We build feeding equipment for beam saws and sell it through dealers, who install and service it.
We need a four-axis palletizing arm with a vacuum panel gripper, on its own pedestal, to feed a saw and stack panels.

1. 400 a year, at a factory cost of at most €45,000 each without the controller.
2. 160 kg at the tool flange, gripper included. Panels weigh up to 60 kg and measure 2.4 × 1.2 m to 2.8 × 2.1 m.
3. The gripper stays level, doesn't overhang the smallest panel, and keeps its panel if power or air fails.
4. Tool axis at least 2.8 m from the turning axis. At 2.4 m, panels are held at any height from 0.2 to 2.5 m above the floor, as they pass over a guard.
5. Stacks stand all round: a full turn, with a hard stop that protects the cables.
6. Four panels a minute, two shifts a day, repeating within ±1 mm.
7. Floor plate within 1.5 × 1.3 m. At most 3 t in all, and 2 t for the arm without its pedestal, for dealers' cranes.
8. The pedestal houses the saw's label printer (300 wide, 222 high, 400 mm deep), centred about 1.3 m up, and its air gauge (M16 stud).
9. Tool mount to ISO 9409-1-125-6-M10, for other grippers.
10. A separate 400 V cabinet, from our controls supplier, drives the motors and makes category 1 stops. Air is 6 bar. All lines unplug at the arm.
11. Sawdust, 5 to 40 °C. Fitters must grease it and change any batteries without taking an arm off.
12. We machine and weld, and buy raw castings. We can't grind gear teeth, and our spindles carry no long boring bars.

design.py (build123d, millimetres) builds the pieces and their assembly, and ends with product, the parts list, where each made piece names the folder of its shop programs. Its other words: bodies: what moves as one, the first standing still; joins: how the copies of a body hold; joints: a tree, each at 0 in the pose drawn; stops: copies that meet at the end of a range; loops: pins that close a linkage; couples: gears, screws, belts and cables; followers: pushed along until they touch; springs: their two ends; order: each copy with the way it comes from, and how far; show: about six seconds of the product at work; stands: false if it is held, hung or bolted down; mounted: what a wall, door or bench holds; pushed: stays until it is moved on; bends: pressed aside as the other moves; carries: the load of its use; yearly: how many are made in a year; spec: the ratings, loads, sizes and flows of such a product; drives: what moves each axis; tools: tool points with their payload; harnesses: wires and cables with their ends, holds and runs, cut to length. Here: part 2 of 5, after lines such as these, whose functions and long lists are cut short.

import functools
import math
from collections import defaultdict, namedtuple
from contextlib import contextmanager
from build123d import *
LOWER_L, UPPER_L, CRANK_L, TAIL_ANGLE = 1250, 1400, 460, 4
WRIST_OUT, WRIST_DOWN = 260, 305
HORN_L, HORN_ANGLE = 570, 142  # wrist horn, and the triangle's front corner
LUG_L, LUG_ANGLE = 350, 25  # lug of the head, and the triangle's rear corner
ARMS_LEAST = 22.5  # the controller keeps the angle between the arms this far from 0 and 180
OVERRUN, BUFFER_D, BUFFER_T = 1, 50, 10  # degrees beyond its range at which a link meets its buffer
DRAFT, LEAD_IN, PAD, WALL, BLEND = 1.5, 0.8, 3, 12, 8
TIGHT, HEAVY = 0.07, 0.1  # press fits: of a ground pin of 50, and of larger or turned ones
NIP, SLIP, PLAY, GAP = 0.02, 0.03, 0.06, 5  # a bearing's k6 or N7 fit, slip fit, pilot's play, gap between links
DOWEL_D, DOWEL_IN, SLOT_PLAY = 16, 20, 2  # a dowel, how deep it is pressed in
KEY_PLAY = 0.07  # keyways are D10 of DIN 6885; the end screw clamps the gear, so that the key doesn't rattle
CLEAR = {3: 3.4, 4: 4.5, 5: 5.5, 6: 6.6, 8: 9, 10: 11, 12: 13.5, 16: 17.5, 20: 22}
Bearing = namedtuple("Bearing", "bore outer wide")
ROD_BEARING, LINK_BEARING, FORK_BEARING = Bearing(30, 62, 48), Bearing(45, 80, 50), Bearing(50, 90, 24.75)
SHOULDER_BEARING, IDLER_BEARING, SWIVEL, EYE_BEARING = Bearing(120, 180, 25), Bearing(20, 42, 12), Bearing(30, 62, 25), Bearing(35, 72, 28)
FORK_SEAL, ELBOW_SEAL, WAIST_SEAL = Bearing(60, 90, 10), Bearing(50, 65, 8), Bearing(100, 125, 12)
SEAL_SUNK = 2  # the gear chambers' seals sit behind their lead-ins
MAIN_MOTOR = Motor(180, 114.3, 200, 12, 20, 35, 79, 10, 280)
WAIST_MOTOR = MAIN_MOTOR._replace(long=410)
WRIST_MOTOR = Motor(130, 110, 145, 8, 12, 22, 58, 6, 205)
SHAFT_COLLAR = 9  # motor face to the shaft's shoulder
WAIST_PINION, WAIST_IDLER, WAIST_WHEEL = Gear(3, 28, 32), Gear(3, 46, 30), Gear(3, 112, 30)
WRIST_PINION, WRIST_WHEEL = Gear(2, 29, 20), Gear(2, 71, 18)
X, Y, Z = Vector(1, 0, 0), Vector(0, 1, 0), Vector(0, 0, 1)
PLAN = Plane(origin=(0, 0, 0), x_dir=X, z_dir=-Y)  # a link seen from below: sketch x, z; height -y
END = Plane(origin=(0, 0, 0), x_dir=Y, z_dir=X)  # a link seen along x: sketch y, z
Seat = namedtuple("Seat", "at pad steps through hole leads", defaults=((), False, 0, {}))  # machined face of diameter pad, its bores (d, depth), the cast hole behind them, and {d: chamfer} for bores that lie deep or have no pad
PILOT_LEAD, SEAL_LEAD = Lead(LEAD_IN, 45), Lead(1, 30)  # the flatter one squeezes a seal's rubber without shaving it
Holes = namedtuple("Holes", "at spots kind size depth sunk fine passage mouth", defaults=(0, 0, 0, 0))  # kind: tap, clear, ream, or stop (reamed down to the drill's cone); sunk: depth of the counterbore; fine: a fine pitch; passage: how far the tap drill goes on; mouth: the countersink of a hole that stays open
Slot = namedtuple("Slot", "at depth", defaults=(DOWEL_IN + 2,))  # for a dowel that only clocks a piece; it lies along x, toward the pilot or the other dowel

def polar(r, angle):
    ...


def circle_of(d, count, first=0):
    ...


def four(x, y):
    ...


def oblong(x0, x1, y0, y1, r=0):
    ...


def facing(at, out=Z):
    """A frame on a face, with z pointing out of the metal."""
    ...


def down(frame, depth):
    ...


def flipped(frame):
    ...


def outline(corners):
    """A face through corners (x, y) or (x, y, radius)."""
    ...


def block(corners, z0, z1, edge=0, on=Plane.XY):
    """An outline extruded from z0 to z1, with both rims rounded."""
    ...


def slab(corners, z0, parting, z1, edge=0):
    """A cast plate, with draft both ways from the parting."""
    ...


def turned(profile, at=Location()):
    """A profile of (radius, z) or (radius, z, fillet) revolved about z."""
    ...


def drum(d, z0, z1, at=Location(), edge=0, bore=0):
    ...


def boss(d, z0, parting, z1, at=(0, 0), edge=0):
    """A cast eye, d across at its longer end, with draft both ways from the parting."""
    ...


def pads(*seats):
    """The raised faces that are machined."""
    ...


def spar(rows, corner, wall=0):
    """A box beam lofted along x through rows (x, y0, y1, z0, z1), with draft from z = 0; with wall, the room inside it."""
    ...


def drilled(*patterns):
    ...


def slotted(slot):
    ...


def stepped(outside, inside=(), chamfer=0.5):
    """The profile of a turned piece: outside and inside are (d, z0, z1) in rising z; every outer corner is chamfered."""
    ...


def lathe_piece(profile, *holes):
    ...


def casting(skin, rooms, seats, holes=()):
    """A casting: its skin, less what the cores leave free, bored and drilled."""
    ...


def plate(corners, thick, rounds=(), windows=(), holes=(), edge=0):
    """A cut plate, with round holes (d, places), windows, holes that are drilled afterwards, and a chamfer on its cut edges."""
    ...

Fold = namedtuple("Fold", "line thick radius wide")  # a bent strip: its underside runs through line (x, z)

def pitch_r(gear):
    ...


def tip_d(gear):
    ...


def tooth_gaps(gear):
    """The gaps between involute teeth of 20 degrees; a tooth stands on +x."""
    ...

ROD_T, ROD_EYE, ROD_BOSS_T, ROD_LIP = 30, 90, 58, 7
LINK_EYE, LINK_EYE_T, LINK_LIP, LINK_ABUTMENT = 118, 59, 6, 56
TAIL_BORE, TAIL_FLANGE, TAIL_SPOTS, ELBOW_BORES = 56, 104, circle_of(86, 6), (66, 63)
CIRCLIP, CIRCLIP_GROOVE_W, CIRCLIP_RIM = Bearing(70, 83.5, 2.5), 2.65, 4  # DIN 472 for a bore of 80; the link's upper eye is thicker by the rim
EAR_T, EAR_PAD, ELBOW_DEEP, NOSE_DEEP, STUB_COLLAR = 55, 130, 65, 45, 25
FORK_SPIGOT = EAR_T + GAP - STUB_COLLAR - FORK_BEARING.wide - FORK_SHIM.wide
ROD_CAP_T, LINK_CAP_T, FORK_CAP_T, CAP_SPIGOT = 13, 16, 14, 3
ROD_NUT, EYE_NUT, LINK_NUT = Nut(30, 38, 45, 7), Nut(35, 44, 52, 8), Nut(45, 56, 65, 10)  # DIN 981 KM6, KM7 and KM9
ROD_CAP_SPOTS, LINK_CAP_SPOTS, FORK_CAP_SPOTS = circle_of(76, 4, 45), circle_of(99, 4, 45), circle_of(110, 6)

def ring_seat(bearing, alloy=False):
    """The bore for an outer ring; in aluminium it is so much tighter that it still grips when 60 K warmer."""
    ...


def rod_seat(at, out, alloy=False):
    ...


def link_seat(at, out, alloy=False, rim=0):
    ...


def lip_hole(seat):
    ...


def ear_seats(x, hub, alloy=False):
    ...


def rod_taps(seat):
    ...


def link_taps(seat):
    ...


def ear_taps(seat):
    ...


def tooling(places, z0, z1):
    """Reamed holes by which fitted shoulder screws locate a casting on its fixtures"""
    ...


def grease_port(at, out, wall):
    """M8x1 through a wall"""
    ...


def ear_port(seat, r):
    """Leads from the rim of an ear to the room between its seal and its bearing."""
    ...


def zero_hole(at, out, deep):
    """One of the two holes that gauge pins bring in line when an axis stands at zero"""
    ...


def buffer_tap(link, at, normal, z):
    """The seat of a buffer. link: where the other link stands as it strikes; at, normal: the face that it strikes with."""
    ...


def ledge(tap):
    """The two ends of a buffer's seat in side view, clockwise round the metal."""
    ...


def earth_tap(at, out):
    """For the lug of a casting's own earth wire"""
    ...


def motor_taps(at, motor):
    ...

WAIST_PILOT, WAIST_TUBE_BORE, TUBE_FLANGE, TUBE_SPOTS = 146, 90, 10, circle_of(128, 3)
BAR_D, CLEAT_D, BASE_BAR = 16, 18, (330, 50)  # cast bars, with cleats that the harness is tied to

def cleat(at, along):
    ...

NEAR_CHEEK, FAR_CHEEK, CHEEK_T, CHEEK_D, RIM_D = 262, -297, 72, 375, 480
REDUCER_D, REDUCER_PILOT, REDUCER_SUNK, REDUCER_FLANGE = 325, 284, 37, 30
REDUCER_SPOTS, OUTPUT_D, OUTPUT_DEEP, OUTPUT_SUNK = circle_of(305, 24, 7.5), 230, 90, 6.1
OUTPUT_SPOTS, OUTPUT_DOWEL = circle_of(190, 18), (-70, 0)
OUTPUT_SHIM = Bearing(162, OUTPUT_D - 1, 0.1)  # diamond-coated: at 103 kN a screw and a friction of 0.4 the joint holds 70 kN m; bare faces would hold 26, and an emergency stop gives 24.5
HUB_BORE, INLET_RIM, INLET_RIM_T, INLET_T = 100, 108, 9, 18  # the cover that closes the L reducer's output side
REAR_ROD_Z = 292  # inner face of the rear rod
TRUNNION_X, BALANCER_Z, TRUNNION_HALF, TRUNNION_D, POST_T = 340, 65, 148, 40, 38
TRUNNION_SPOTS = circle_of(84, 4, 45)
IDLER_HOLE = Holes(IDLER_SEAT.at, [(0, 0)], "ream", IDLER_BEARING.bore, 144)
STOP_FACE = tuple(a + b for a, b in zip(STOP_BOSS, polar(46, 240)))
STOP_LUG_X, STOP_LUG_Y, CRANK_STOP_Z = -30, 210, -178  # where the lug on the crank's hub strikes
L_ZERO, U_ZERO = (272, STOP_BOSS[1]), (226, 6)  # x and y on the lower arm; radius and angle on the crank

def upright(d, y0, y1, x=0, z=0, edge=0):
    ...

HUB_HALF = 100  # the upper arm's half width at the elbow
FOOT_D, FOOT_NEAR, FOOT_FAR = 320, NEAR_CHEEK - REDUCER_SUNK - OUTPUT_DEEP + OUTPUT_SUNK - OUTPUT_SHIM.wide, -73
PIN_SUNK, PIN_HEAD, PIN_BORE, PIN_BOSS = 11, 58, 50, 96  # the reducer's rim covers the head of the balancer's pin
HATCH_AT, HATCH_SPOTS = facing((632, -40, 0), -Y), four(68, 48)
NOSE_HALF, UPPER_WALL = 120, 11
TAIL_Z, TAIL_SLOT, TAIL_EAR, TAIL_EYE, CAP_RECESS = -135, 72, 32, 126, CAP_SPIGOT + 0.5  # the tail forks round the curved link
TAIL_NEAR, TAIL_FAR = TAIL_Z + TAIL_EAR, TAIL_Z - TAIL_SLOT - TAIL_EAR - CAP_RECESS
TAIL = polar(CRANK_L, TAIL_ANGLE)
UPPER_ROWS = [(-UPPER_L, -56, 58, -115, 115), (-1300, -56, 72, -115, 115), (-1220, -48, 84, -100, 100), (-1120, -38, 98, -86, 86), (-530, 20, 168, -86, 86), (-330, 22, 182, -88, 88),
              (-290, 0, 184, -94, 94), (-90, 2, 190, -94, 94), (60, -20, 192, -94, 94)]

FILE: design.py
ROOT_ROWS = [(90, 4, 191, -96, 93), (120, 13, 189, -103, 93), (150, 18, 188, -114, 92), (190, 22, 180, -137, 66), (230, 25, 172, -166, 41)]  # the tail sweeps out of the hub, behind the triangle
TAIL_ROWS = [*ROOT_ROWS, (310, 26, 157, -236, -10), (400, 2, 116, -236, -98), (TAIL[0], -18, 84, -236, -109)]
TAIL_ROOM_ROWS = [(60, 16, 192, -85, 94), (120, 26, 187, -91, 92), (150, 30, 184, -101, 90), (230, 30, 170, -157, 37),  # floor and far wall thicken toward the root
                  (310, 28, 157, -232, -14), (390, 7, 120, -232, -93)]  # the slanting walls are as thick as the others
ELBOW_SEATS = [Seat(facing((0, 0, side * HUB_HALF), Z * side), 110, [(d, ELBOW_DEEP + 3)], True) for side, d in zip((1, -1), ELBOW_BORES)]
NOSE_SEATS = [Seat(facing((-UPPER_L, 0, side * NOSE_HALF), Z * side), 100, [(FORK_BEARING.bore, NOSE_DEEP + 3)], True) for side in (1, -1)]
TAIL_SEAT = Seat(facing((*TAIL, TAIL_FAR), -Z), LINK_EYE, [(LINK_BEARING.outer, CAP_RECESS), (TAIL_BORE, CAP_RECESS + TAIL_EAR + 2)], True)
TAIL_HEAD_SEAT = Seat(facing((*TAIL, TAIL_NEAR)), TAIL_FLANGE, [(TAIL_BORE, TAIL_EAR + 2)], True)
TAIL_TAPS = Holes(TAIL_HEAD_SEAT.at, TAIL_SPOTS, "tap", 8, 23)
UPPER_SEATS = [*ELBOW_SEATS, *NOSE_SEATS, TAIL_SEAT, TAIL_HEAD_SEAT]
UPPER_TOOLING = [tooling([(-1235, 20), (-600, 85), (75, 135)], side * 105, side * 70) for side in (1, -1)]
UPPER_BARS = [(-300, 125, 0), (-680, 50, 0), (-1130, 15, 0)]
UPPER_EARTH = earth_tap((-680, 30, -25), -Y)
LONG_PAD, LONG_PAD_Z = [(-1050, -9, 30), (-440, 48, 30), (-440, 153, 30), (-1050, 85, 30)], -92  # on the far side
UPPER_HOLES = [UPPER_EARTH, TAIL_TAPS, link_taps(TAIL_SEAT), Holes(facing((0, 0, LONG_PAD_Z), -Z), [(x, -y - side * 25) for x, y in ((-1005, 42), (-485, 96)) for side in (1, -1)], "tap", 6, 10),
               *[Holes(facing((-238, 95, side * (HUB_HALF - 1)), Z * side), [(0, -40), (0, 40)], "tap", 6, 10) for side in (1, -1)]]


@functools.cache
def upper_skin():
    with BuildPart() as part:
        add(spar(UPPER_ROWS + TAIL_ROWS, 20))
        add([boss(150, -HUB_HALF + PAD, 0, HUB_HALF - PAD, edge=8), boss(124, -NOSE_HALF + PAD, 0, NOSE_HALF - PAD, (-UPPER_L, 0), 8)])
        add(boss(TAIL_EYE, TAIL_FAR + PAD, TAIL_Z - TAIL_SLOT / 2, TAIL_NEAR - PAD, TAIL, 2))
        add(turned([(0, -PAD), (56, -PAD, 6), (100, 60), (0, 60)], TAIL_HEAD_SEAT.at), mode=Mode.SUBTRACT)  # dish round the pin's head
        add(slab(oblong(-262, -100, 30, 160, 20), -HUB_HALF + 1, 0, HUB_HALF - 1, 4))  # pads for the user's equipment
        fillet(part.edges(Select.NEW), BLEND)
        add(slab(LONG_PAD, LONG_PAD_Z, -80, -76, 3))
        add(pads(*UPPER_SEATS))
    return part.part


@functools.cache
def upper_rooms():
    slot = [(305, -50, 10), (382, 50, 60), (396, 170, 10), (545, 170, 10), (545, -50, 10)]
    with BuildPart() as room:
        add(spar(UPPER_ROWS[1:-1] + TAIL_ROOM_ROWS, 20, UPPER_WALL))
        add(block([(x - 18, y + 4, *r) for x, y, *r in slot], TAIL_FAR, 0), mode=Mode.SUBTRACT)
        add(block(slot, TAIL_Z - TAIL_SLOT, TAIL_Z, 6))  # fork
        add(drum(130, -120, 120), mode=Mode.SUBTRACT)
        add(block([(-980, 9, 20), (-510, 53, 20), (-510, 134, 20), (-980, 82, 20)], LONG_PAD_Z + UPPER_WALL, -50, 5))  # the wall follows the long pad
        add(block(oblong(-230, 60, -115, 110, 30), -HUB_HALF + ELBOW_DEEP + 2, HUB_HALF - ELBOW_DEEP - 2, 16))  # cable way through the hub
        add(block(oblong(-UPPER_L - 100, -1305, -100, 105, 30), -NOSE_HALF + NOSE_DEEP + 2, NOSE_HALF - NOSE_DEEP - 2, 20))  # and out of the nose
        add(block(oblong(-1340, -1270, -38, 54, 16), -66, 66, 14))
        add([block(oblong(x - 85, x + 85, -42, 42, 41), -y - 35, -y + 50, on=PLAN) for x, y in ((-1130, -39), (-680, 5))])  # core windows underneath
        add([drum(BAR_D, -120, 120, Pos(*at)) for at in UPPER_BARS], mode=Mode.SUBTRACT)
        add([cleat(at, X) for at in UPPER_BARS] + [drum(22, -32, 0, UPPER_EARTH.at, 2)], mode=Mode.SUBTRACT)
    return [room.part]


def make_upper_arm():
    return casting(upper_skin(), upper_rooms(), UPPER_SEATS, [*UPPER_TOOLING, *UPPER_HOLES])


# ---- Crank and counterweight: origin on the shoulder, x through the link's pin
CRANK_NEAR, CRANK_FAR = FOOT_FAR - GAP, FAR_CHEEK + REDUCER_SUNK + OUTPUT_DEEP - OUTPUT_SUNK + OUTPUT_SHIM.wide
LINK_NEAR = TAIL_Z - GAP
LINK_FAR = LINK_NEAR - LINK_EYE_T
CRANK_PARTING, CRANK_EAR, CRANK_FORK, CRANK_BORE, JOURNAL_L = -155, -234, 134, 52, 70
WEIGHT_AT, WEIGHT_SPOTS, WEIGHT_DOWELS = (590, 10, -322), four(50, 50), [(72, 0), (-72, 0)]
CRANK_SEAT = Seat(facing((0, 0, CRANK_FAR), -Z), 250, [(OUTPUT_D, OUTPUT_SUNK), (HUB_BORE, 52)], True)
JOURNAL_SEAT = Seat(facing((0, 0, CRANK_NEAR)), 150, [(HUB_BORE, 48)], True)
CRANK_PIN_SEAT, SHELF_SEAT = Seat(facing((CRANK_L, 0, CRANK_EAR), -Z), LINK_EYE), Seat(facing(WEIGHT_AT, X), 196)
CRANK_SEATS = [CRANK_SEAT, JOURNAL_SEAT, CRANK_PIN_SEAT, SHELF_SEAT]
CRANK_TAPS = Holes(down(CRANK_SEAT.at, OUTPUT_SUNK), OUTPUT_SPOTS, "tap", 16, 28)
SHELF_BOLTS = Holes(flipped(down(SHELF_SEAT.at, 40)), WEIGHT_SPOTS, "clear", 20, 44)
CRANK_SLOT, SHELF_DOWELS = Slot(CRANK_TAPS.at * Pos(*OUTPUT_DOWEL)), Holes(SHELF_SEAT.at, WEIGHT_DOWELS, "stop", DOWEL_D, DOWEL_IN)
CRANK_BUFFERS = [buffer_tap(Rot(0, 0, ARMS_LEAST - OVERRUN - TAIL_ANGLE), STOP_FACE, 240, -176),  # the stop boss strikes as the arms fold
                 buffer_tap(Pos(CRANK_L, 0) * Rot(0, 0, 180 - ARMS_LEAST + OVERRUN - TAIL_ANGLE), (135, -17), 67, -170)]  # the curved link strikes as they stretch
CRANK_HUB = 325
CRANK_INLET = Holes(Rot(0, 0, 150) * facing((CRANK_HUB / 2 + 2, 0, CRANK_PARTING), X), [(0, 0)], "tap", 10, 10, fine=1, passage=58)  # from the hub's open front
CRANK_PASSAGE = Holes(down(CRANK_INLET.at, CRANK_INLET.passage), [(0, 0)], "clear", 6, 58)  # and on between two screws, to the room behind the U reducer
CRANK_HOLES = [CRANK_TAPS, link_taps(CRANK_PIN_SEAT), Holes(CRANK_PIN_SEAT.at, [(0, 0)], "ream", CRANK_BORE, CRANK_FORK + 2), SHELF_BOLTS, SHELF_DOWELS, *CRANK_BUFFERS, CRANK_INLET, CRANK_PASSAGE, zero_hole((*polar(*U_ZERO), -216), -Z, 12)]
CRANK_TOOLING = tooling(circle_of(264, 8, 22.5), CRANK_FAR + PAD + 1, CRANK_NEAR - 34)


@functools.cache
def crank_skin():
    with BuildPart() as part:
        add(boss(CRANK_HUB, -213, CRANK_PARTING, CRANK_NEAR - PAD, edge=6))
        add(slab([(20, 155, 20), (265, 28, 120), (384, 48, 12), (384, -150, 12), (20, -160, 20)], -216, CRANK_PARTING, -137, 6))
        fillet(part.edges(Select.NEW), BLEND)
        add(slab([(STOP_LUG_X, 120, 6), (95, 120, 6), (0, STOP_LUG_Y + 30, 10), (STOP_LUG_X, STOP_LUG_Y + 30, 6)], -208, CRANK_PARTING, -145, 3))  # stop lug
        add(turned([(0, -240), (153, -240), (150, CRANK_FAR + PAD + 1, 4), (0, CRANK_FAR + PAD + 1)]), mode=Mode.SUBTRACT)  # room for the reducer
        add(turned([(79, 0), (84, -38, 10), (138, -38, 10), (143, 0)], JOURNAL_SEAT.at), mode=Mode.SUBTRACT)  # ring groove
        add(slab([(175, 25, 14), (280, -5, 14), (280, -125, 14), (175, -128, 14)], -260, -230, -185, 6), mode=Mode.SUBTRACT)  # pocket
        add(block([(305, 25, 15), (450, 62, 60), (560, 112, 10), (580, 112, 6), (580, -100, 10), (420, -148, 80), (305, -148, 15)], CRANK_EAR + PAD + 1, LINK_FAR - GAP, 5))  # outer ear
        fillet(part.edges(Select.NEW), BLEND)
        add(block([(325, 25, 12), (CRANK_L, 58), (CRANK_L, -58), (325, -120, 12)], TAIL_Z - 12, CRANK_EAR + CRANK_FORK - 2, 5))  # inner ear
        fillet(part.edges(Select.NEW), BLEND / 2)
        add(drum(130, CRANK_EAR + PAD, CRANK_EAR + CRANK_FORK, Pos(CRANK_L, 0), 4))
        fillet(part.edges(Select.NEW), BLEND / 2)
        add(block(oblong(-96, 116, -428, LINK_FAR - GAP - 2, 24), WEIGHT_AT[0] - 40, WEIGHT_AT[0] - PAD, 4, END))  # shelf of the counterweight
        fillet(part.edges(Select.NEW), BLEND)
        add(block([(190, 55), *ledge(CRANK_BUFFERS[0]), *ledge(CRANK_BUFFERS[1]), (358, 30), (270, 22)], -208, -141, 2))  # lug of the buffers
        add(pads(*CRANK_SEATS))
    return part.part


def crank_rooms():
    return [block([(386, -200), (620, -200), (620, 150), (360, 150), (360, 28), (386, 12, 20)], LINK_FAR - GAP + 0.5, TAIL_Z), block(oblong(322, 410, -112, 0, 16), -194, -146, 10),
            block([(322, 8, 10), (380, 22, 10), (392, -128, 10), (322, -128, 10)], CRANK_EAR - 10, CRANK_EAR + 12, 4)]  # fork, its throat, and the pocket of the outer ear


def make_crank():
    return casting(crank_skin(), [*crank_rooms(), slotted(CRANK_SLOT)], CRANK_SEATS, [*CRANK_HOLES, CRANK_TOOLING])


WEIGHT_NEAR, WEIGHT_FAR = -206, -450
WEIGHT_SEAT = Seat(facing(WEIGHT_AT, -X), 190)
WEIGHT_SLOT = Slot(WEIGHT_SEAT.at * Pos(*WEIGHT_DOWELS[1]))
WEIGHT_HOLES = [Holes(WEIGHT_SEAT.at, WEIGHT_SPOTS, "tap", 20, 38), Holes(WEIGHT_SEAT.at, WEIGHT_DOWELS[:1], "stop", DOWEL_D, WEIGHT_SLOT.depth), Holes(facing((700, 374, -345), Y), [(-45, 0), (45, 0)], "tap", 12, 26)]  # the last are for lifting eyes


@functools.cache
def weight_skin():
    back = WEIGHT_AT[0] + PAD
    with BuildPart() as part:
        add(slab([(back, -112, 26), (850, -75, 45), (888, 55, 60), (852, 160, 26), (back, 175, 26)], WEIGHT_FAR, WEIGHT_AT[2], WEIGHT_NEAR, 20))
        add(slab([(back + 3, 60, 26), (878, 60, 26), (785, 368, 40), (612, 374, 40)], WEIGHT_FAR + 3, WEIGHT_AT[2], WEIGHT_NEAR - 34, 20))
        fillet(part.edges(Select.NEW), BLEND)
        add(drum(WEIGHT_SEAT.pad, -30, 0, WEIGHT_SEAT.at))
    return part.part


def weight_rooms():
    """A thin core keeps the walls even; it is held through the seat and the underside"""
    x, y, z = WEIGHT_AT
    return [union(block([(650, -50, 15), (800, -30, 15), (825, 60, 15), (795, 115, 15), (650, 120, 15)], WEIGHT_FAR + 60, WEIGHT_NEAR - 58, 8), block([(652, 80), (800, 80), (745, 312, 15), (662, 315, 15)], WEIGHT_FAR + 62, WEIGHT_NEAR - 94, 8),
                  drum(60, -80, 50, WEIGHT_SEAT.at), drum(50, -170, 0, facing((725, 0, z), Y)))]


def make_counterweight():
    return casting(weight_skin(), [*weight_rooms(), slotted(WEIGHT_SLOT)], [WEIGHT_SEAT], WEIGHT_HOLES)


# ---- Curved link: origin on the crank's pin, x to the tail's pin
LINK_PARTING, LINK_HOLE = LINK_NEAR - 29, (970, -118)
LINK_EDGE = [(-10, 45, 20), (-25, -45, 20), (85, -145, 200), (320, -284, 170), (1025, -266, 170), (1195, -148, 300), (1290, -35, 20), (1235, 50, 20), (1125, 0, 100), (1050, -52, 60), (950, -58, 60),
             (875, -116, 90), (370, -128, 160), (225, -55, 250)]
LINK_SEATS = [link_seat((0, 0, LINK_FAR), -Z), link_seat((LOWER_L, 0, LINK_FAR - CIRCLIP_RIM), -Z, rim=CIRCLIP_RIM)]
CIRCLIP_AT = down(LINK_SEATS[1].at, CIRCLIP_RIM + CAP_SPIGOT)
LINK_BOSSES = [(95, -60), (620, -235), (1160, -60)]
LINK_TOOLING = tooling(LINK_BOSSES, LINK_PARTING - 25, LINK_PARTING + 26)


@functools.cache
def link_skin():
    with BuildPart() as part:
        add(slab(LINK_EDGE, LINK_PARTING - 21, LINK_PARTING, LINK_PARTING + 21, 8))
        add([boss(LINK_EYE + 10, seat.at.position.Z + PAD, LINK_PARTING, LINK_NEAR, (seat.at.position.X, 0), 4) for seat in LINK_SEATS])
        fillet(part.edges(Select.NEW), BLEND)
        add([boss(30, LINK_PARTING - 25, LINK_PARTING, LINK_PARTING + 25, at, 3) for at in LINK_BOSSES])
        add(turned([(0, -30), (29, -30), (27, 0), (29, 30), (0, 30)], Pos(*LINK_HOLE, LINK_PARTING)), mode=Mode.SUBTRACT)  # lifting hole
        add(pads(*LINK_SEATS))
    return part.part


def make_curved_link():
    return union(casting(link_skin(), map(lip_hole, LINK_SEATS), LINK_SEATS, [LINK_TOOLING]), less=[drum(CIRCLIP.outer, 0, CIRCLIP_GROOVE_W, CIRCLIP_AT)])


# ---- Elbow triangle: origin on the elbow
HORN, CORNER = polar(HORN_L, HORN_ANGLE), polar(LUG_L, LUG_ANGLE)
TRIANGLE_NEAR = REAR_ROD_Z - GAP
TRIANGLE_FAR = TRIANGLE_NEAR - ROD_BOSS_T
TRIANGLE_PARTING, TRIANGLE_HUB = 241, 205
TRIANGLE_WEB, TRIANGLE_PAD = 256, 260  # near faces of the web and of the pad beside the hub
TRIANGLE_SEATS = [link_seat((0, 0, TRIANGLE_HUB + LINK_EYE_T), Z, alloy=True), rod_seat((*HORN, TRIANGLE_NEAR), Z, alloy=True), rod_seat((*CORNER, TRIANGLE_FAR), -Z, alloy=True)]
TRIANGLE_TOOLING = tooling([(-335, 265), (-95, 75), (175, 125)], TRIANGLE_WEB, TRIANGLE_FAR)
TRIANGLE_HOLES = [link_taps(TRIANGLE_SEATS[0]), *map(rod_taps, TRIANGLE_SEATS[1:])]


@functools.cache
def triangle_skin():
    with BuildPart() as part:
        add(slab([(-455, 335, 10), (-290, 188, 300), (-25, -45, 30), (105, 35, 100), (325, 122, 10), (318, 165, 10), (-440, 368, 10)], TRIANGLE_FAR + 2, TRIANGLE_PARTING, TRIANGLE_WEB, 4))  # web
        add(slab([(-455, 330, 10), (312, 127, 10), (324, 182, 10), (-441, 384, 10)], TRIANGLE_FAR + 1, TRIANGLE_PARTING, TRIANGLE_NEAR - 5, 6))  # top flange
        add(slab([(-40, 58, 12), (30, -52, 12), (118, 40, 22), (84, 98, 22)], TRIANGLE_FAR, TRIANGLE_PARTING, TRIANGLE_PAD, 5))
        fillet(part.edges(Select.NEW), BLEND)
        add(boss(LINK_EYE + 18, TRIANGLE_HUB, TRIANGLE_PARTING, TRIANGLE_HUB + LINK_EYE_T - PAD, edge=5))
        fillet(part.edges(Select.NEW), BLEND / 2)
        add([boss(ROD_EYE + 12, TRIANGLE_FAR, TRIANGLE_PARTING, TRIANGLE_NEAR - PAD, HORN, 4), boss(ROD_EYE + 12, TRIANGLE_FAR + PAD, TRIANGLE_PARTING, TRIANGLE_NEAR, CORNER, 4)])
        for bay in ([(-380, 345, 12), (-380, 294, 12), (-92, 40, 12), (-14, 108, 12), (-14, 248, 12)], [(14, 241, 12), (14, 122, 12), (140, 72, 12), (252, 116, 12), (252, 178, 12)]):
            add(slab(bay, TRIANGLE_FAR - 15, TRIANGLE_FAR - 8, TRIANGLE_FAR + 7, 3), mode=Mode.SUBTRACT)  # a rim and a rib stand round the bays of the far side
        add(pads(*TRIANGLE_SEATS))
    return part.part


def make_elbow_triangle():
    return casting(triangle_skin(), [lip_hole(TRIANGLE_SEATS[0])], TRIANGLE_SEATS, [*TRIANGLE_HOLES, TRIANGLE_TOOLING])


# ---- Levelling rods: origin on one eye, on the inner face
TOP_ROD_Z, ROD_H = TRIANGLE_FAR - GAP - ROD_T, 58


def rod_seats(long):
    return [seat for x in (0, long) for seat in (Seat(facing((x, 0, ROD_T)), 70, [(ROD_BEARING.bore, ROD_T + 0.5)], True), Seat(facing((x, 0, 0), -Z), 70))]


def rod_tooling(long):
    return tooling([(75, 0), (long - 75, 0)], ROD_T, 0)


@functools.cache
def rod_skin(long):
    with BuildPart() as part:
        add(slab(oblong(0, long, -ROD_H / 2, ROD_H / 2, 10), PAD + 1, ROD_T / 2, ROD_T - PAD - 1, 5))
        add([boss(ROD_EYE, PAD, ROD_T / 2, ROD_T - PAD, (x, 0), 5) for x in (0, long)])
        fillet(part.edges(Select.NEW), BLEND)
        add([slab(oblong(x - 26, x + 26, -ROD_H / 2 - 2, ROD_H / 2 + 2, 7), PAD - 1, ROD_T / 2, ROD_T - PAD + 1, 5) for x, _ in rod_tooling(long).spots])  # collars
        add(slab(oblong(170, long - 170, -16, 16, 15), -10, 0, 11, 4), mode=Mode.SUBTRACT)  # flute
        add(pads(*rod_seats(long)))
    return part.part


def make_rear_rod():
    return casting(rod_skin(LOWER_L), [], rod_seats(LOWER_L), [rod_tooling(LOWER_L)])


def make_top_rod():
    return casting(rod_skin(UPPER_L), [], rod_seats(UPPER_L), [rod_tooling(UPPER_L)])


# ---- Wrist housing: origin on the wrist pivot
WRIST_FLOOR, WRIST_DECK, WRIST_MOTOR_Y, WRIST_CHAMBER = -195, -120, -110, 55
WRIST_IN = NOSE_HALF + GAP
WRIST_HALF = WRIST_IN + EAR_T - PAD
HORN_NEAR = TOP_ROD_Z - GAP
WRIST_MOTOR_Z = -pitch_r(WRIST_PINION) - pitch_r(WRIST_WHEEL)
WRIST_EARS, HORN_SEAT = ear_seats(0, NOSE_HALF, alloy=True), rod_seat((*HORN, HORN_NEAR - ROD_BOSS_T), -Z, alloy=True)

WRIST_SEAT = Seat(facing((-WRIST_OUT, WRIST_FLOOR, 0), -Y), 230, [(182, 9), (154, WRIST_CHAMBER), (ELBOW_SEAL.outer, WRIST_CHAMBER + SEAL_SUNK + ELBOW_SEAL.wide), (54, 76)], True, leads={ELBOW_SEAL.outer: SEAL_LEAD})
WRIST_MOTOR_SEAT = Seat(facing((-WRIST_OUT, WRIST_MOTOR_Y, WRIST_MOTOR_Z), Y), 0, [(WRIST_MOTOR.pilot, 7), (70, 73)], leads={WRIST_MOTOR.pilot: PILOT_LEAD})
WRIST_MOTOR_BLOCK = oblong(-WRIST_OUT - 66, -WRIST_OUT + 66, WRIST_MOTOR_Z - 66, WRIST_MOTOR_Z + 66, 10)
WRIST_SEATS = [*WRIST_EARS, HORN_SEAT, WRIST_SEAT, WRIST_MOTOR_SEAT]
WRIST_TAPS = Holes(WRIST_SEAT.at, circle_of(204, 12, -90)[1:], "tap", 8, 23)
WRIST_MOTOR_TAPS = motor_taps(WRIST_MOTOR_SEAT.at, WRIST_MOTOR)
POST_AT = (-152, 75)  # the post that the harness is tied to
WRIST_POST_TAP = Holes(facing((POST_AT[0], WRIST_DECK, POST_AT[1]), Y), [(0, 0)], "tap", 6, 15)
WRIST_TOOLING = tooling([(-385, 250), (-130, 20), (-345, -40)], WRIST_HALF, WRIST_HALF - 27)
FLOOR_TOOLING = Holes(WRIST_SEAT.at, [polar(103, a) for a in (-15, 75, 135)], "ream", 9, 64)  # cut with the reducer's pilot, they carry its place over to the motor's within 0.03; the gears bear 0.22
WRIST_INLET, WRIST_PORTS = grease_port((56 - WRIST_OUT, WRIST_DECK, 22), Y, WRIST_DECK - WRIST_FLOOR - WRIST_CHAMBER), [ear_port(seat, EAR_PAD / 2 + 5) for seat in WRIST_EARS]
UNION_TAP = Holes(facing((-WRIST_OUT - 48, WRIST_DECK, 0), Y), [(0, 0)], "tap", 6, 13)
WRIST_HOLES = [*map(ear_taps, WRIST_EARS), rod_taps(HORN_SEAT), WRIST_TAPS, WRIST_MOTOR_TAPS, WRIST_POST_TAP, WRIST_INLET, *WRIST_PORTS, UNION_TAP, zero_hole((-380, WRIST_FLOOR + 45, 0), -X, 12)]


@functools.cache
def wrist_skin():
    floor = WRIST_FLOOR + PAD
    with BuildPart() as part:
        add(block([(-420, 385, 10), (-496, 340, 10), (-468, 227, 150), (-464, 112, 50), (-387, 5, 70), (-381, floor, 10), (-112, floor, 30), (-48, -135, 60), (26, -105, 25), (55, -10, 10), (-25, 58, 10),
                   (-130, 102, 200), (-325, 255, 300)], WRIST_HALF - 26, WRIST_HALF - 1, 6))  # side wall and horn
        add(block([(-290, floor + 1, 8), (-112, floor + 1, 30), (-48, -134, 60), (25, -104, 25), (54, -10, 8), (-45, 30, 8), (-95, -75, 80), (-200, WRIST_DECK + 2, 60), (-290, WRIST_DECK + 2, 8)], -WRIST_HALF + 1, -WRIST_IN - 2, 6))  # far ear
        add(block([(-380, WRIST_HALF - 8, 8), (-380, -100, 40), (-325, -172, 30), (-135, -172, 8), (-135, WRIST_HALF - 8, 8)], 12 - WRIST_DECK, -floor - 0.5, 5, PLAN))  # floor
        add([upright(176, WRIST_DECK - 30, WRIST_DECK, -WRIST_OUT, 0, 5), upright(26, WRIST_DECK - 20, WRIST_DECK, *POST_AT)])
        add([upright(46, floor - 10, floor + 32, x - WRIST_OUT, z, 8) for x, z in ((-72, -118), (76, -122))], mode=Mode.SUBTRACT)  # pockets
        add(block([(-150, floor + 2), (-113, floor + 2, 30), (-49, -133, 60), (15, -106, 6), (8, -86, 6), (-62, -112, 60), (-110, -150, 20), (-150, -140)], -WRIST_HALF + 10, WRIST_HALF - 10))  # bridge between the ears
        with BuildPart(mode=Mode.PRIVATE) as front:
            add(block([(-490, 325), (-466, 227, 150), (-462, 112, 50), (-385, 5, 70), (-379, floor + 6), (-361, floor + 6), (-367, 11, 80), (-444, 118, 40), (-448, 229, 150), (-470, 330)], -10, WRIST_HALF - 10))
            add(block([(-200, 0), (WRIST_DECK, 0), (0, 62, 150), (150, 105, 200), (340, 150), (340, 200), (-200, 200)], -520, -340, on=END), mode=Mode.INTERSECT)
        add(front.part)  # front wall, a gusset to the horn
        add([drum(EAR_PAD + 10, z0, z1, edge=4) for z0, z1 in ((WRIST_IN, WRIST_HALF), (-WRIST_HALF, -WRIST_IN))])
        fillet(part.edges(Select.NEW), BLEND)
        add(drum(ROD_EYE + 22, HORN_NEAR - ROD_BOSS_T + PAD, HORN_NEAR, Pos(*HORN), 6))
        add(block(WRIST_MOTOR_BLOCK, -WRIST_MOTOR_Y, -WRIST_DECK + 20, on=PLAN))
        add([block(oblong(x - 42, x + 42, y - 14, y + 14, 12), WRIST_HALF - 10, WRIST_HALF + 2, 2) for x, y in ((-325, 150), (-255, -85))])  # pads for the user's equipment
        fillet(part.edges(Select.NEW), BLEND)
        add(block([(-165, -170, 10), (-120, -170, 20), (-56, -114, 10), (-80, -86, 10), (-165, -124, 10)], -WRIST_HALF - 10, -WRIST_HALF + 5, 3), mode=Mode.SUBTRACT)  # dish in the far ear
        add(pads(*WRIST_SEATS))
    return part.part


def make_wrist_housing():
    return casting(wrist_skin(), [], WRIST_SEATS, [*WRIST_HOLES, WRIST_TOOLING, FLOOR_TOOLING])


# ---- Balancer: origin between the trunnions, x to the rear
CASE_D, CASE_BORE, CASE_FRONT, CASE_REAR, COVER_T = 272, 236, -310, 215, 25
ROD_D, PISTON_D, PISTON_T, EYE_L, BALANCER_ROD_L = 44.45, CASE_BORE - 12, 25, 90, 508  # the seat runs clear of the cast bore, and the air passes it through 43 cm2
CASE_MOUTH = Seat(facing((CASE_FRONT, 0, 0), -X), CASE_D - 1, [(CASE_BORE + 2, 9)], hole=CASE_BORE - 6)
CASE_SWIVELS = [Seat(facing((0, 0, side * TRUNNION_HALF), Z * side), 94, [(ring_seat(SWIVEL), SWIVEL.wide), (55, 39)], True) for side in (1, -1)]
CASE_SEATS = [CASE_MOUTH, *CASE_SWIVELS]
LID_TURN = 90
COVER_SPOTS, LID_SPOTS = circle_of(254, 12, 15), circle_of(96, 3, LID_TURN)
CASE_HOLES = [Holes(CASE_MOUTH.at, COVER_SPOTS, "tap", 8, 18), Holes(facing((CASE_REAR, 0, 0), X), LID_SPOTS, "tap", 6, 18)]
Spring = namedtuple("Spring", "wire outer coils free step")  # step: how far each of its seats is raised
OUTER_SPRING, INNER_SPRING = Spring(28, 224, 7, 490, 0), Spring(18, 150, 11, 474, 8)  # together 156 N/mm, and 12 to 31 kN


@functools.cache
def case_skin():
    axis = facing((0, 0, 0), X)
    with BuildPart() as part:
        add(turned([(0, CASE_FRONT + PAD), (CASE_D / 2, CASE_FRONT + PAD), (CASE_D / 2, CASE_REAR - 4, 34), (70, CASE_REAR), (0, CASE_REAR)], axis))
        add(turned([(100, -16), (CASE_D / 2 + 7, -11, 4), (CASE_D / 2 + 7, 11, 4), (100, 16)], axis))  # band
        fillet(part.edges(Select.NEW), BLEND)
        add(boss(104, -TRUNNION_HALF + PAD, 0, TRUNNION_HALF - PAD, edge=4))
        half = [(-170, CASE_D / 2 - 4, 10), (-50, TRUNNION_HALF - 5, 0), (50, TRUNNION_HALF - 5, 0), (170, CASE_D / 2 - 4, 10)]
        add(block(half + [(x, -z, r) for x, z, r in half[::-1]], -9, 9, 8, PLAN))  # ribs that run out from the trunnions
        add(block([(*at, 30) for at in four(CASE_D / 2 + 1, CASE_D / 2 + 1)], CASE_FRONT + PAD, CASE_FRONT + 19, 2, END))  # front flange
        add(pads(*CASE_SEATS))
    return part.part


def case_rooms():
    mouth, r = CASE_MOUTH.hole / 2, CASE_BORE / 2
    return [turned([(0, CASE_FRONT - 60), (mouth, CASE_FRONT - 55), (mouth, CASE_FRONT + 26), (r, CASE_FRONT + 36), (r, CASE_REAR - 15, 16), (30, CASE_REAR - 15), (30, CASE_REAR + 48), (0, CASE_REAR + 50)], facing((0, 0, 0), X))]


def make_balancer_case():
    return casting(case_skin(), case_rooms(), CASE_SEATS, CASE_HOLES)


BUSH, WIPER = Bearing(ROD_D + 0.1, 57.15, 38.1), Bearing(ROD_D, 57.15, 7.9)
# The springs stand on ground ends; a rib as high as the outer wire stands between them and centres both
RIB_D, RIB_BORE, RIB_H = OUTER_SPRING.outer - 2 * OUTER_SPRING.wire - 3, INNER_SPRING.outer + 3, OUTER_SPRING.wire
COVER_SPIGOT, COVER_NOSE = 7, COVER_T + 8
BUSH_FROM, COVER_FLOOR, PISTON_FLOOR = COVER_NOSE - WIPER.wide - BUSH.wide, -COVER_SPIGOT - INNER_SPRING.step, PISTON_T + INNER_SPRING.step
GUIDE_SEAT, GUIDE_END = 80, -235  # a tube in the cover guides the rod in two bushes; 1.8 kN across the seat press them with 2 MPa
COVER_PROFILE = stepped([(RIB_D, -COVER_SPIGOT - RIB_H, -COVER_SPIGOT), (CASE_BORE + 2 - PLAY, -COVER_SPIGOT, 0), (CASE_D, 0, COVER_T)], [(RIB_BORE, -COVER_SPIGOT - RIB_H, COVER_FLOOR), (GUIDE_SEAT, COVER_FLOOR, COVER_T)], 1)
GUIDE_PROFILE = stepped([(72, GUIDE_END, COVER_FLOOR - 12), (87, COVER_FLOOR - 12, COVER_FLOOR), (GUIDE_SEAT + HEAVY, COVER_FLOOR, COVER_NOSE)],
                        [(BUSH.outer, GUIDE_END, GUIDE_END + BUSH.wide), (53, GUIDE_END + BUSH.wide, BUSH_FROM), (BUSH.outer, BUSH_FROM, COVER_NOSE)], 1)
COVER_HOLES = Holes(facing((0, 0, COVER_T)), COVER_SPOTS, "clear", 8, COVER_T + 1)
PISTON_PROFILE = stepped([(PISTON_D, 0, PISTON_T), (RIB_D, PISTON_T, PISTON_T + RIB_H)], [(CLEAR[20], 0, PISTON_T), (ROD_D + 0.1, PISTON_T, PISTON_FLOOR), (RIB_BORE, PISTON_FLOOR, PISTON_T + RIB_H)], 1)
EYE_HALF, EYE_WEB = EYE_BEARING.wide / 2 + 4, 28
EYE_SEATS = [Seat(facing((0, 0, -EYE_HALF), -Z), 94, [(ring_seat(EYE_BEARING), EYE_HALF + EYE_BEARING.wide / 2), (65, 2 * EYE_HALF + 1)], True), Seat(facing((EYE_L, 0, 0), X), 38)]
EYE_THREAD = Holes(EYE_SEATS[1].at, [(0, 0)], "tap", 24, 32, fine=2)
BALANCER_ROD_HOLES = [Holes(facing((0, 0, 0), -Z), [(0, 0)], "tap", 20, 40), Holes(facing((0, 0, BALANCER_ROD_L)), [(0, 0)], "tap", 24, 42, fine=2)]
LID_T, CASE_LID_T = 3.04, 6.35
BREATHER_TAP = Holes(facing((0, 0, CASE_LID_T)), [(0, 0)], "tap", 12, 9, fine=1)  # for the 0.2 l that the rod displaces


def make_balancer_cover():
    return lathe_piece(COVER_PROFILE, COVER_HOLES)


@functools.cache
def eye_skin():
    with BuildPart() as part:
        add(boss(102, PAD - EYE_HALF, 0, EYE_HALF, edge=3))
        add(turned([(0, 30), (13, 30), (14, 46), (23, 62, 10), (23, EYE_L - PAD, 2), (0, EYE_L - PAD)], facing((0, 0, 0), X)))  # neck
        add(slab([(20, 44, 5), (20, -44, 5), (78, -17, 5), (78, 17, 5)], -EYE_WEB / 2, 0, EYE_WEB / 2, 3))  # a web leads the pull from the ring into the neck
        add(pads(*EYE_SEATS))
    return part.part


def make_balancer_eye():
    return casting(eye_skin(), [], EYE_SEATS, [EYE_THREAD])


def make_guide_tube():
    return lathe_piece(GUIDE_PROFILE)


def make_spring_seat():
    return lathe_piece(PISTON_PROFILE)


def make_balancer_rod():
    return lathe_piece(stepped([(ROD_D, 0, BALANCER_ROD_L)], chamfer=math.inf), *BALANCER_ROD_HOLES)


def make_balancer_lid(holes=(BREATHER_TAP,)):
    return plate([(*polar(r, LID_TURN + a + turn), bend) for a in (0, 120, 240) for r, turn, bend in ((84, 0, 13), (36, 60, 40))], CASE_LID_T, [(CLEAR[6], LID_SPOTS)], holes=holes)


def make_arm_hatch():
    return plate(oblong(-80, 80, -60, 60, 10), LID_T, [(CLEAR[6], HATCH_SPOTS)])


# ---- Pins, spacers and caps. A pin's origin is under its head, a cap's on the face that it covers. Insides
def journal(bearing, nut, start, reach):
    """The end of a pin: the seat of a bearing that ends at reach, and the thread of its locknut."""
    return [(bearing.bore + NIP, start, reach - 4), (nut.bore, reach - 4, reach + nut.wide + 2)]


ROD_SPACER_L, LINK_SPACER_L = GAP + ROD_LIP, GAP + LINK_LIP
ROD_PIN_REACH, TAIL_PIN_REACH, TAIL_BUSH_L = ROD_T + ROD_SPACER_L + ROD_BEARING.wide, 2 * TAIL_EAR + TAIL_SLOT, TAIL_EAR + GAP + LINK_LIP
ELBOW_SHOULDER, EYE_SHOULDER = TRIANGLE_HUB - GAP - HUB_HALF, FOOT_NEAR - PIN_SUNK - BALANCER_Z - EYE_BEARING.wide / 2
ROD_PIN_PROFILE = stepped([(42, -6, 0), (ROD_BEARING.bore + 2 * NIP, 0, ROD_T - 1), *journal(ROD_BEARING, ROD_NUT, ROD_T - 1, ROD_PIN_REACH)], chamfer=1)  # its locknut clamps eye, spacer and bearing
# With L and U at their peak torque the link carries 74 kN. The tail pin, held on both sides and without a shoulder, then bends with 165 MPa;
# each bush bears on its ear with 21 MPa, less than the 27 of its fit. The locknut clamps both bushes and the bearing, and leaves the fork unstrained.
TAIL_PIN_PROFILE = stepped([(TAIL_FLANGE, -12, 0), *journal(LINK_BEARING, LINK_NUT, 0, TAIL_PIN_REACH)], chamfer=1)
TAIL_BUSH_BORE = LINK_BEARING.bore + NIP + PLAY  # it closes by 0.03 as the bush is pressed in
TAIL_BUSH_PROFILE = stepped([(TAIL_BORE + TIGHT, 0, TAIL_BUSH_L)], [(TAIL_BUSH_BORE, 0, TAIL_BUSH_L)])
TAIL_PIN_HOLES = Holes(facing((0, 0, -12), -Z), TAIL_SPOTS, "clear", 8, 13, 6)
BALANCER_PIN_PROFILE = stepped([(PIN_HEAD - 1, OUTPUT_SUNK + 0.2 - PIN_SUNK, 0), (PIN_BORE + TIGHT, 0, EYE_SHOULDER - 6), (EYE_NUT.face, EYE_SHOULDER - 6, EYE_SHOULDER),
                                *journal(EYE_BEARING, EYE_NUT, EYE_SHOULDER, EYE_SHOULDER + EYE_BEARING.wide)], chamfer=1)
STUB_END = STUB_COLLAR + 26
WRIST_PIN_PROFILE = stepped([(FORK_BEARING.bore + TIGHT, -NOSE_DEEP, 0), (FORK_SEAL.bore, 0, STUB_COLLAR), (FORK_BEARING.bore + NIP, STUB_COLLAR, STUB_END)], chamfer=1)
PULLER_TAP = Holes(facing((0, 0, STUB_END)), [(0, 0)], "tap", 16, 28)  # the pin is drawn by it, and brings its bearing along
# The elbow pin runs through both halves of the hub and both ears; it is pressed out from its far end.
ELBOW_PIN_PROFILE = stepped([(FORK_BEARING.bore + NIP, -2 * HUB_HALF - STUB_END, -2 * HUB_HALF - STUB_COLLAR), (FORK_SEAL.bore, -2 * HUB_HALF - STUB_COLLAR, -2 * HUB_HALF),
                             (ELBOW_BORES[1] + TIGHT, -2 * HUB_HALF, -ELBOW_DEEP), (ELBOW_BORES[0] + TIGHT, -ELBOW_DEEP, 0), (74, 0, GAP - 1), (FORK_SEAL.bore, GAP - 1, STUB_COLLAR),
                             (FORK_BEARING.bore + NIP, STUB_COLLAR, ELBOW_SHOULDER), *journal(LINK_BEARING, LINK_NUT, ELBOW_SHOULDER, ELBOW_SHOULDER + LINK_SPACER_L + LINK_BEARING.wide)])
CRANK_SHOULDER, CRANK_PIN_L, SLEEVE_FLOOR = LINK_FAR + CAP_SPIGOT - CRANK_EAR, 115, 6
SLEEVE_L = CRANK_PIN_L + 1 + SLEEVE_FLOOR - CRANK_SHOULDER - LINK_BEARING.wide
CRANK_PIN_PROFILE = stepped([(LINK_BEARING.bore + NIP, -CRANK_PIN_L, -CRANK_SHOULDER), (CRANK_BORE - SLIP, -CRANK_SHOULDER, 0), (LINK_EYE, 0, 12)], chamfer=1)
CRANK_PIN_TAP = Holes(facing((0, 0, -CRANK_PIN_L), -Z), [(0, 0)], "tap", 12, 22)
SLEEVE_PROFILE = stepped([(CRANK_BORE - SLIP, 0, SLEEVE_L)], [(LINK_BEARING.bore + NIP + SLIP, 0, SLEEVE_L - SLEEVE_FLOOR), (0, SLEEVE_L - SLEEVE_FLOOR, SLEEVE_L)])  # clamps the link's bearing to the pin's shoulder
SLEEVE_HOLE = Holes(facing((0, 0, SLEEVE_L)), [(0, 0)], "clear", 12, SLEEVE_FLOOR + 1)
CRANK_PIN_HOLES = Holes(facing((0, 0, 12)), LINK_CAP_SPOTS, "clear", 6, 13, 4)
TRUNNION_PROFILE = stepped([(SWIVEL.bore + NIP, -POST_T - GAP - SWIVEL.wide, 0.2 - POST_T - GAP), (TRUNNION_D - SLIP, 0.2 - POST_T - GAP, 0), (110, 0, 10), (66, 10, 17), (36, 17, 22)], chamfer=1)  # the two shoulders leave 0.4 of end play
TRUNNION_HOLES = Holes(facing((0, 0, 10)), TRUNNION_SPOTS, "clear", 6, 11, 6)
JOURNAL_PROFILE = stepped([(HUB_BORE + HEAVY, -JOURNAL_L, 0), (129, 0, GAP - 1), (SHOULDER_BEARING.bore - NIP, GAP - 1, GAP + SHOULDER_BEARING.wide)], chamfer=1)  # it closes the U reducer's output side; its bearing floats between the two reducers
INLET_PROFILE = stepped([(HUB_BORE + TIGHT, -INLET_T, -INLET_RIM_T), (INLET_RIM - 1, -INLET_RIM_T, -0.1)], [(0, -INLET_T, -5), (90, -5, -0.1)])
INLET_PORT = grease_port((0, 0, -INLET_T), -Z, INLET_T)
ROD_SPACER_PROFILE = stepped([(40, 0, ROD_SPACER_L)], [(ROD_BEARING.bore + 0.2, 0, ROD_SPACER_L)])
LINK_SPACER_PROFILE = stepped([(LINK_ABUTMENT, 0, LINK_SPACER_L)], [(LINK_BEARING.bore + 0.1, 0, LINK_SPACER_L)], 0.2)  # the shoulder of the triangle's bearing


def cap_profile(d, thick, bearing, spigot, hollow, crown=0):
    """A closed cap whose spigot holds a bearing's outer ring; crown raises its middle."""
    r, out = bearing.outer / 2 - PLAY, d / 2
    top = [(r, thick), (r - crown, thick + crown), (0, thick + crown)] if crown else [(0, thick)]
    return [(r - 4.5, -spigot), (r - 0.5, -spigot), (r, 0.5 - spigot), (r, 0), (out - 0.5, 0), (out, 0.5), (out, thick - 1.5), (out - 1.5, thick), *top, (0, hollow), (r - 4.5, hollow)]


ROD_CAP_PROFILE = cap_profile(ROD_EYE + 4, ROD_CAP_T, ROD_BEARING, CAP_SPIGOT, 8)
LINK_CAP_PROFILE = cap_profile(LINK_EYE, LINK_CAP_T, LINK_BEARING, CAP_SPIGOT, 10)
FORK_CAP_PROFILE = cap_profile(EAR_PAD, FORK_CAP_T, FORK_BEARING, FORK_SPIGOT, -4, 4)
SEAL_CAP_PROFILE = stepped([(FORK_BEARING.outer - 2 * PLAY, -FORK_SPIGOT, 0), (EAR_PAD, 0, FORK_CAP_T)], [(81, -FORK_SPIGOT, -4), (54, -4, FORK_CAP_T - ELBOW_SEAL.wide), (ELBOW_SEAL.outer, FORK_CAP_T - ELBOW_SEAL.wide, FORK_CAP_T)])
ROD_CAP_HOLES = Holes(facing((0, 0, ROD_CAP_T)), ROD_CAP_SPOTS, "clear", 5, ROD_CAP_T + 1, 5.5)
LINK_CAP_HOLES = Holes(facing((0, 0, LINK_CAP_T)), LINK_CAP_SPOTS, "clear", 6, LINK_CAP_T + 1, 6.5)
FORK_CAP_HOLES = Holes(facing((0, 0, FORK_CAP_T)), FORK_CAP_SPOTS, "clear", 6, FORK_CAP_T + 1, 6.5)
FORK_CAP_PORT = grease_port((0, 0, FORK_CAP_T + 4), Z, FORK_CAP_T + 8)


def make_rod_pin():
    return lathe_piece(ROD_PIN_PROFILE)


def make_tail_pin():
    return lathe_piece(TAIL_PIN_PROFILE, TAIL_PIN_HOLES)


def make_tail_bush():
    return lathe_piece(TAIL_BUSH_PROFILE)


def make_balancer_pin():
    return lathe_piece(BALANCER_PIN_PROFILE)


def make_wrist_pin():
    return lathe_piece(WRIST_PIN_PROFILE, PULLER_TAP)


def make_elbow_pin():
    return lathe_piece(ELBOW_PIN_PROFILE)


def make_crank_pin():
    return lathe_piece(CRANK_PIN_PROFILE, CRANK_PIN_HOLES, CRANK_PIN_TAP)


def make_crank_sleeve():
    return lathe_piece(SLEEVE_PROFILE, SLEEVE_HOLE)


def make_trunnion_pin():
    return lathe_piece(TRUNNION_PROFILE, TRUNNION_HOLES)


def make_crank_journal():
    return lathe_piece(JOURNAL_PROFILE)


def make_inlet_cover():
    return lathe_piece(INLET_PROFILE, INLET_PORT)


def make_rod_spacer():
    return lathe_piece(ROD_SPACER_PROFILE)


def make_link_spacer():
    return lathe_piece(LINK_SPACER_PROFILE)


def make_rod_cap():
    return lathe_piece(ROD_CAP_PROFILE, ROD_CAP_HOLES)


def make_link_cap():
    return lathe_piece(LINK_CAP_PROFILE, LINK_CAP_HOLES)


def make_fork_cap():
    return lathe_piece(FORK_CAP_PROFILE, FORK_CAP_HOLES, FORK_CAP_PORT)


def make_seal_cap():
    return lathe_piece(SEAL_CAP_PROFILE, FORK_CAP_HOLES)


# ---- Turned pieces of the drives
PLATE_T, PLATE_H, PLATE_BOSS, PLATE_FLATS = 22, 55, 232, 184  # the rear rod passes over the upper flat
MOTOR_PLATE_PROFILE = stepped([(REDUCER_D + 9, 0, PLATE_T), (PLATE_BOSS, PLATE_T, PLATE_H)], [(REDUCER_PILOT + PLAY, 0, 8), (MAIN_MOTOR.pilot, 8, PLATE_H)], 1)
MOTOR_PLATE_HOLES = [Holes(facing((0, 0, PLATE_T)), REDUCER_SPOTS, "clear", 12, PLATE_T + 1), motor_taps(facing((0, 0, PLATE_H)), MAIN_MOTOR), Holes(facing((0, 0, PLATE_T)), [(0, 130)], "tap", 8, 18, fine=1)]
FLANGE_D, FLANGE_T, FLANGE_PILOT, FLANGE_SPOTS = 160, 34, 80, circle_of(125, 6)  # ISO 9409-1-125-6-M10
WRIST_TUBE_BORE, TUBE_SUNK = 40, 16
FLANGE_PROFILE = stepped([(FLANGE_PILOT - PLAY, -5, 0), (FLANGE_D, 0, FLANGE_T)], [(ELBOW_SEAL.bore, -5, TUBE_SUNK), (WRIST_TUBE_BORE, TUBE_SUNK, FLANGE_T - 8), (FLANGE_PILOT, FLANGE_T - 8, FLANGE_T)], 1)
FLANGE_DOWEL = circle_of(125, 1, 30)
FLANGE_HOLES = [Holes(facing((0, 0, FLANGE_T)), circle_of(130, 6, 30)[1:], "clear", 10, FLANGE_T + 1, 11), Holes(facing((0, 0, FLANGE_T)), FLANGE_SPOTS, "tap", 10, 20), Holes(facing((0, 0, FLANGE_T)), FLANGE_DOWEL, "ream", 10, 12)]
FLANGE_DRAIN = Holes(Rot(0, 0, 30) * facing((FLANGE_D / 2, 0, 9), X), [(0, 0)], "tap", 8, 10, fine=1, passage=48)  # spent grease leaves under the wrist reducer
FLANGE_PORTS = [FLANGE_DRAIN, Holes(facing((*polar(34, 30), -5), -Z), [(0, 0)], "clear", 5, 14), zero_hole((FLANGE_D / 2, 0, 8), X, 8)]
WAIST_TUBE_L, WRIST_TUBE_L, TUBE_STEP = 255, 190, 5.5
NECK_D, NECK_L = 47.5, 18  # the rotary union slips over the wrist tube's neck; the marks of its set screws pass under the seal's lip
WAIST_TUBE_PROFILE = stepped([(WAIST_PILOT - PLAY, -TUBE_FLANGE, -TUBE_STEP), (118, -TUBE_STEP, 0), (WAIST_SEAL.bore, 0, WAIST_TUBE_L)], [(WAIST_TUBE_BORE, -TUBE_FLANGE, WAIST_TUBE_L)], 1.5)
WAIST_TUBE_HOLES = Holes(facing((0, 0, -TUBE_FLANGE), -Z), TUBE_SPOTS, "clear", 5, TUBE_FLANGE - TUBE_STEP + 1)
WRIST_TUBE_PROFILE = stepped([(ELBOW_SEAL.bore + TIGHT, 0, 21), (ELBOW_SEAL.bore, 21, WRIST_TUBE_L - NECK_L), (NECK_D - SLIP, WRIST_TUBE_L - NECK_L, WRIST_TUBE_L)], [(WRIST_TUBE_BORE, 0, WRIST_TUBE_L)], 0.5)
WAIST_HUB, WRIST_HUB = Bearing(110, 136, 14), Bearing(56, 66, 10)  # bore and spigot of the reducers' input hubs
WAIST_WHEEL_HOLES = Holes(facing((0, 0, WAIST_WHEEL.wide)), circle_of(160, 8), "clear", 8, WAIST_WHEEL.wide + 1)
WRIST_WHEEL_HOLES = Holes(facing((0, 0, WRIST_WHEEL.wide)), circle_of(84, 6), "clear", 6, WRIST_WHEEL.wide + 1)
IDLER_WEB = WAIST_IDLER.wide - IDLER_BEARING.wide
WAIST_WHEEL_PROFILE = stepped([(tip_d(WAIST_WHEEL), 0, WAIST_WHEEL.wide)], [(WAIST_HUB.outer, 0, WAIST_WHEEL.wide)], 1)
WRIST_WHEEL_PROFILE = stepped([(tip_d(WRIST_WHEEL), 0, WRIST_WHEEL.wide)], [(WRIST_HUB.outer, 0, WRIST_WHEEL.wide)], 1)
IDLER_PROFILE = stepped([(tip_d(WAIST_IDLER), 0, WAIST_IDLER.wide)], [(IDLER_BEARING.outer - NIP, 0, IDLER_BEARING.wide), (37, IDLER_BEARING.wide, IDLER_WEB), (IDLER_BEARING.outer - NIP, IDLER_WEB, WAIST_IDLER.wide)], 1)
IDLER_SPACER_L = IDLER_WEB - IDLER_BEARING.wide
IDLER_SPACER_PROFILE = stepped([(26, 0, 1), (36, 1, IDLER_SPACER_L - 1), (26, IDLER_SPACER_L - 1, IDLER_SPACER_L)], [(IDLER_BEARING.bore + 0.2, 0, IDLER_SPACER_L)], 0.3)  # its rib centres it in the gear until the axle is in
AXLE_PROFILE = stepped([(IDLER_BEARING.bore + 2 * NIP, 0.2, 50), (IDLER_BEARING.bore - NIP, 50, IDLER_HOLE.depth)], chamfer=1.5)  # slides through the bearings; the waist reducer's flange keeps it in
AXLE_TAP = Holes(facing((0, 0, 0), -Z), [(0, 0)], "tap", 10, 18)  # for a puller


def pinion_length(motor):
    return motor.reach + 1 - SHAFT_COLLAR


def pinion_profile(gear, motor):
    return stepped([(tip_d(gear), 0, gear.wide), (round(1.75 * motor.shaft), gear.wide, pinion_length(motor))], [(motor.shaft + SLIP, 0, pinion_length(motor))], 1)


def keyway_top(motor):
    return motor.shaft / 2 + {6: 2.8, 10: 3.3}[motor.key]  # DIN 6885


def gear_piece(profile, gear, holes=(), keyed_to=None):
    with BuildPart() as part:
        revolve(Plane.XZ * outline(profile), Axis.Z)
        add(tooth_gaps(gear) + drilled(*holes), mode=Mode.SUBTRACT)
        if keyed_to:
            Box(keyway_top(keyed_to), keyed_to.key + KEY_PLAY, pinion_length(keyed_to), align=(Align.MIN, Align.CENTER, Align.MIN), mode=Mode.SUBTRACT)
    return part.part


def make_motor_plate():
    with BuildPart() as part:
        add(lathe_piece(MOTOR_PLATE_PROFILE, *MOTOR_PLATE_HOLES))
        with BuildSketch(Plane.XY.offset(PLATE_T)):
            Circle(PLATE_BOSS / 2 + 1)
            Rectangle(PLATE_FLATS, PLATE_FLATS, mode=Mode.SUBTRACT)
        extrude(amount=PLATE_H, mode=Mode.SUBTRACT)
    return part.part


def make_tool_flange():
    return lathe_piece(FLANGE_PROFILE, *FLANGE_HOLES, *FLANGE_PORTS)


def make_waist_tube():
    return lathe_piece(WAIST_TUBE_PROFILE, WAIST_TUBE_HOLES)


def make_wrist_tube():
    return lathe_piece(WRIST_TUBE_PROFILE)


def make_waist_wheel():
    return gear_piece(WAIST_WHEEL_PROFILE, WAIST_WHEEL, [WAIST_WHEEL_HOLES])


def make_waist_idler():
    return gear_piece(IDLER_PROFILE, WAIST_IDLER)


def make_idler_spacer():
    return lathe_piece(IDLER_SPACER_PROFILE)


def make_idler_axle():
    return lathe_piece(AXLE_PROFILE, AXLE_TAP)


def make_waist_pinion():
    return gear_piece(pinion_profile(WAIST_PINION, WAIST_MOTOR), WAIST_PINION, keyed_to=WAIST_MOTOR)


def make_wrist_wheel():
    return gear_piece(WRIST_WHEEL_PROFILE, WRIST_WHEEL, [WRIST_WHEEL_HOLES])


def make_wrist_pinion():
    return gear_piece(pinion_profile(WRIST_PINION, WRIST_MOTOR), WRIST_PINION, keyed_to=WRIST_MOTOR)


# ---- Shroud of the waist motor, connector panel and battery board
SHROUD = Fold([(-101, -148), (-101, 0), (101, 0), (101, -148)], 2.28, 2.5, 420)
SHROUD_FOOT, FAN_Y, FAN_SIZE, FAN_T, FAN_SPOTS = 12, -55, 140, 38, four(62.25, 62.25)
FAN_HOLES = Holes(facing((0, FAN_Y, SHROUD.thick)), FAN_SPOTS, "ream", 5.4, 4)  # for clinch nuts M4
PANEL_T, GASKET_T, GASKET_GAP, SOCKET_H = 6.35, 6, 4, 28  # spacers let the foam be squeezed by a third
SOCKETS, SOCKET_SPOTS, AIR_INLET = [(-60, -62), (10, -62)], four(16, 51.5), (72, -85)  # size 16B housings
INSERTS = {"Signal": ("40 poles 250 V 10 A", (-13, 38)), "Power": ("three modules of 4 poles 830 V 40 A, one of 12 poles 250 V 10 A", (13, 38))}  # and where the coding pin stands
BOARD_W, BOARD_H, BOARD_T, BOARD_Y, BOARD_SPOTS, STANDOFF_L = 110, 70, 1.6, 70, four(50, 30), 16
CELL_AT, CELL_PEGS = (-26, -20), [(2.8, 6), (49.2, -6)]  # holder of the AA cell
SOCKET_TAPS = Holes(facing((0, 0, PANEL_T)), [(x + u, y + v) for x, y in SOCKETS for u, v in SOCKET_SPOTS], "tap", 4, 9)
EARTH_BAR_AT, EARTH_BAR_SPOTS, EARTH_WAYS = (80, -8), [(0, -48), (0, 48)], [10 * k - 35 for k in range(8)]
EARTH_TAP = Holes(facing((*EARTH_BAR_AT, PANEL_T)), EARTH_BAR_SPOTS, "tap", 5, 9)
STANDOFF_HOLES = Holes(facing((0, BOARD_Y, PANEL_T)), BOARD_SPOTS, "ream", 4.2, 8)
PANEL_HOLES = [SOCKET_TAPS, EARTH_TAP, STANDOFF_HOLES]
PANEL_EDGE = oblong(-136, 136, -155, 155, 10)
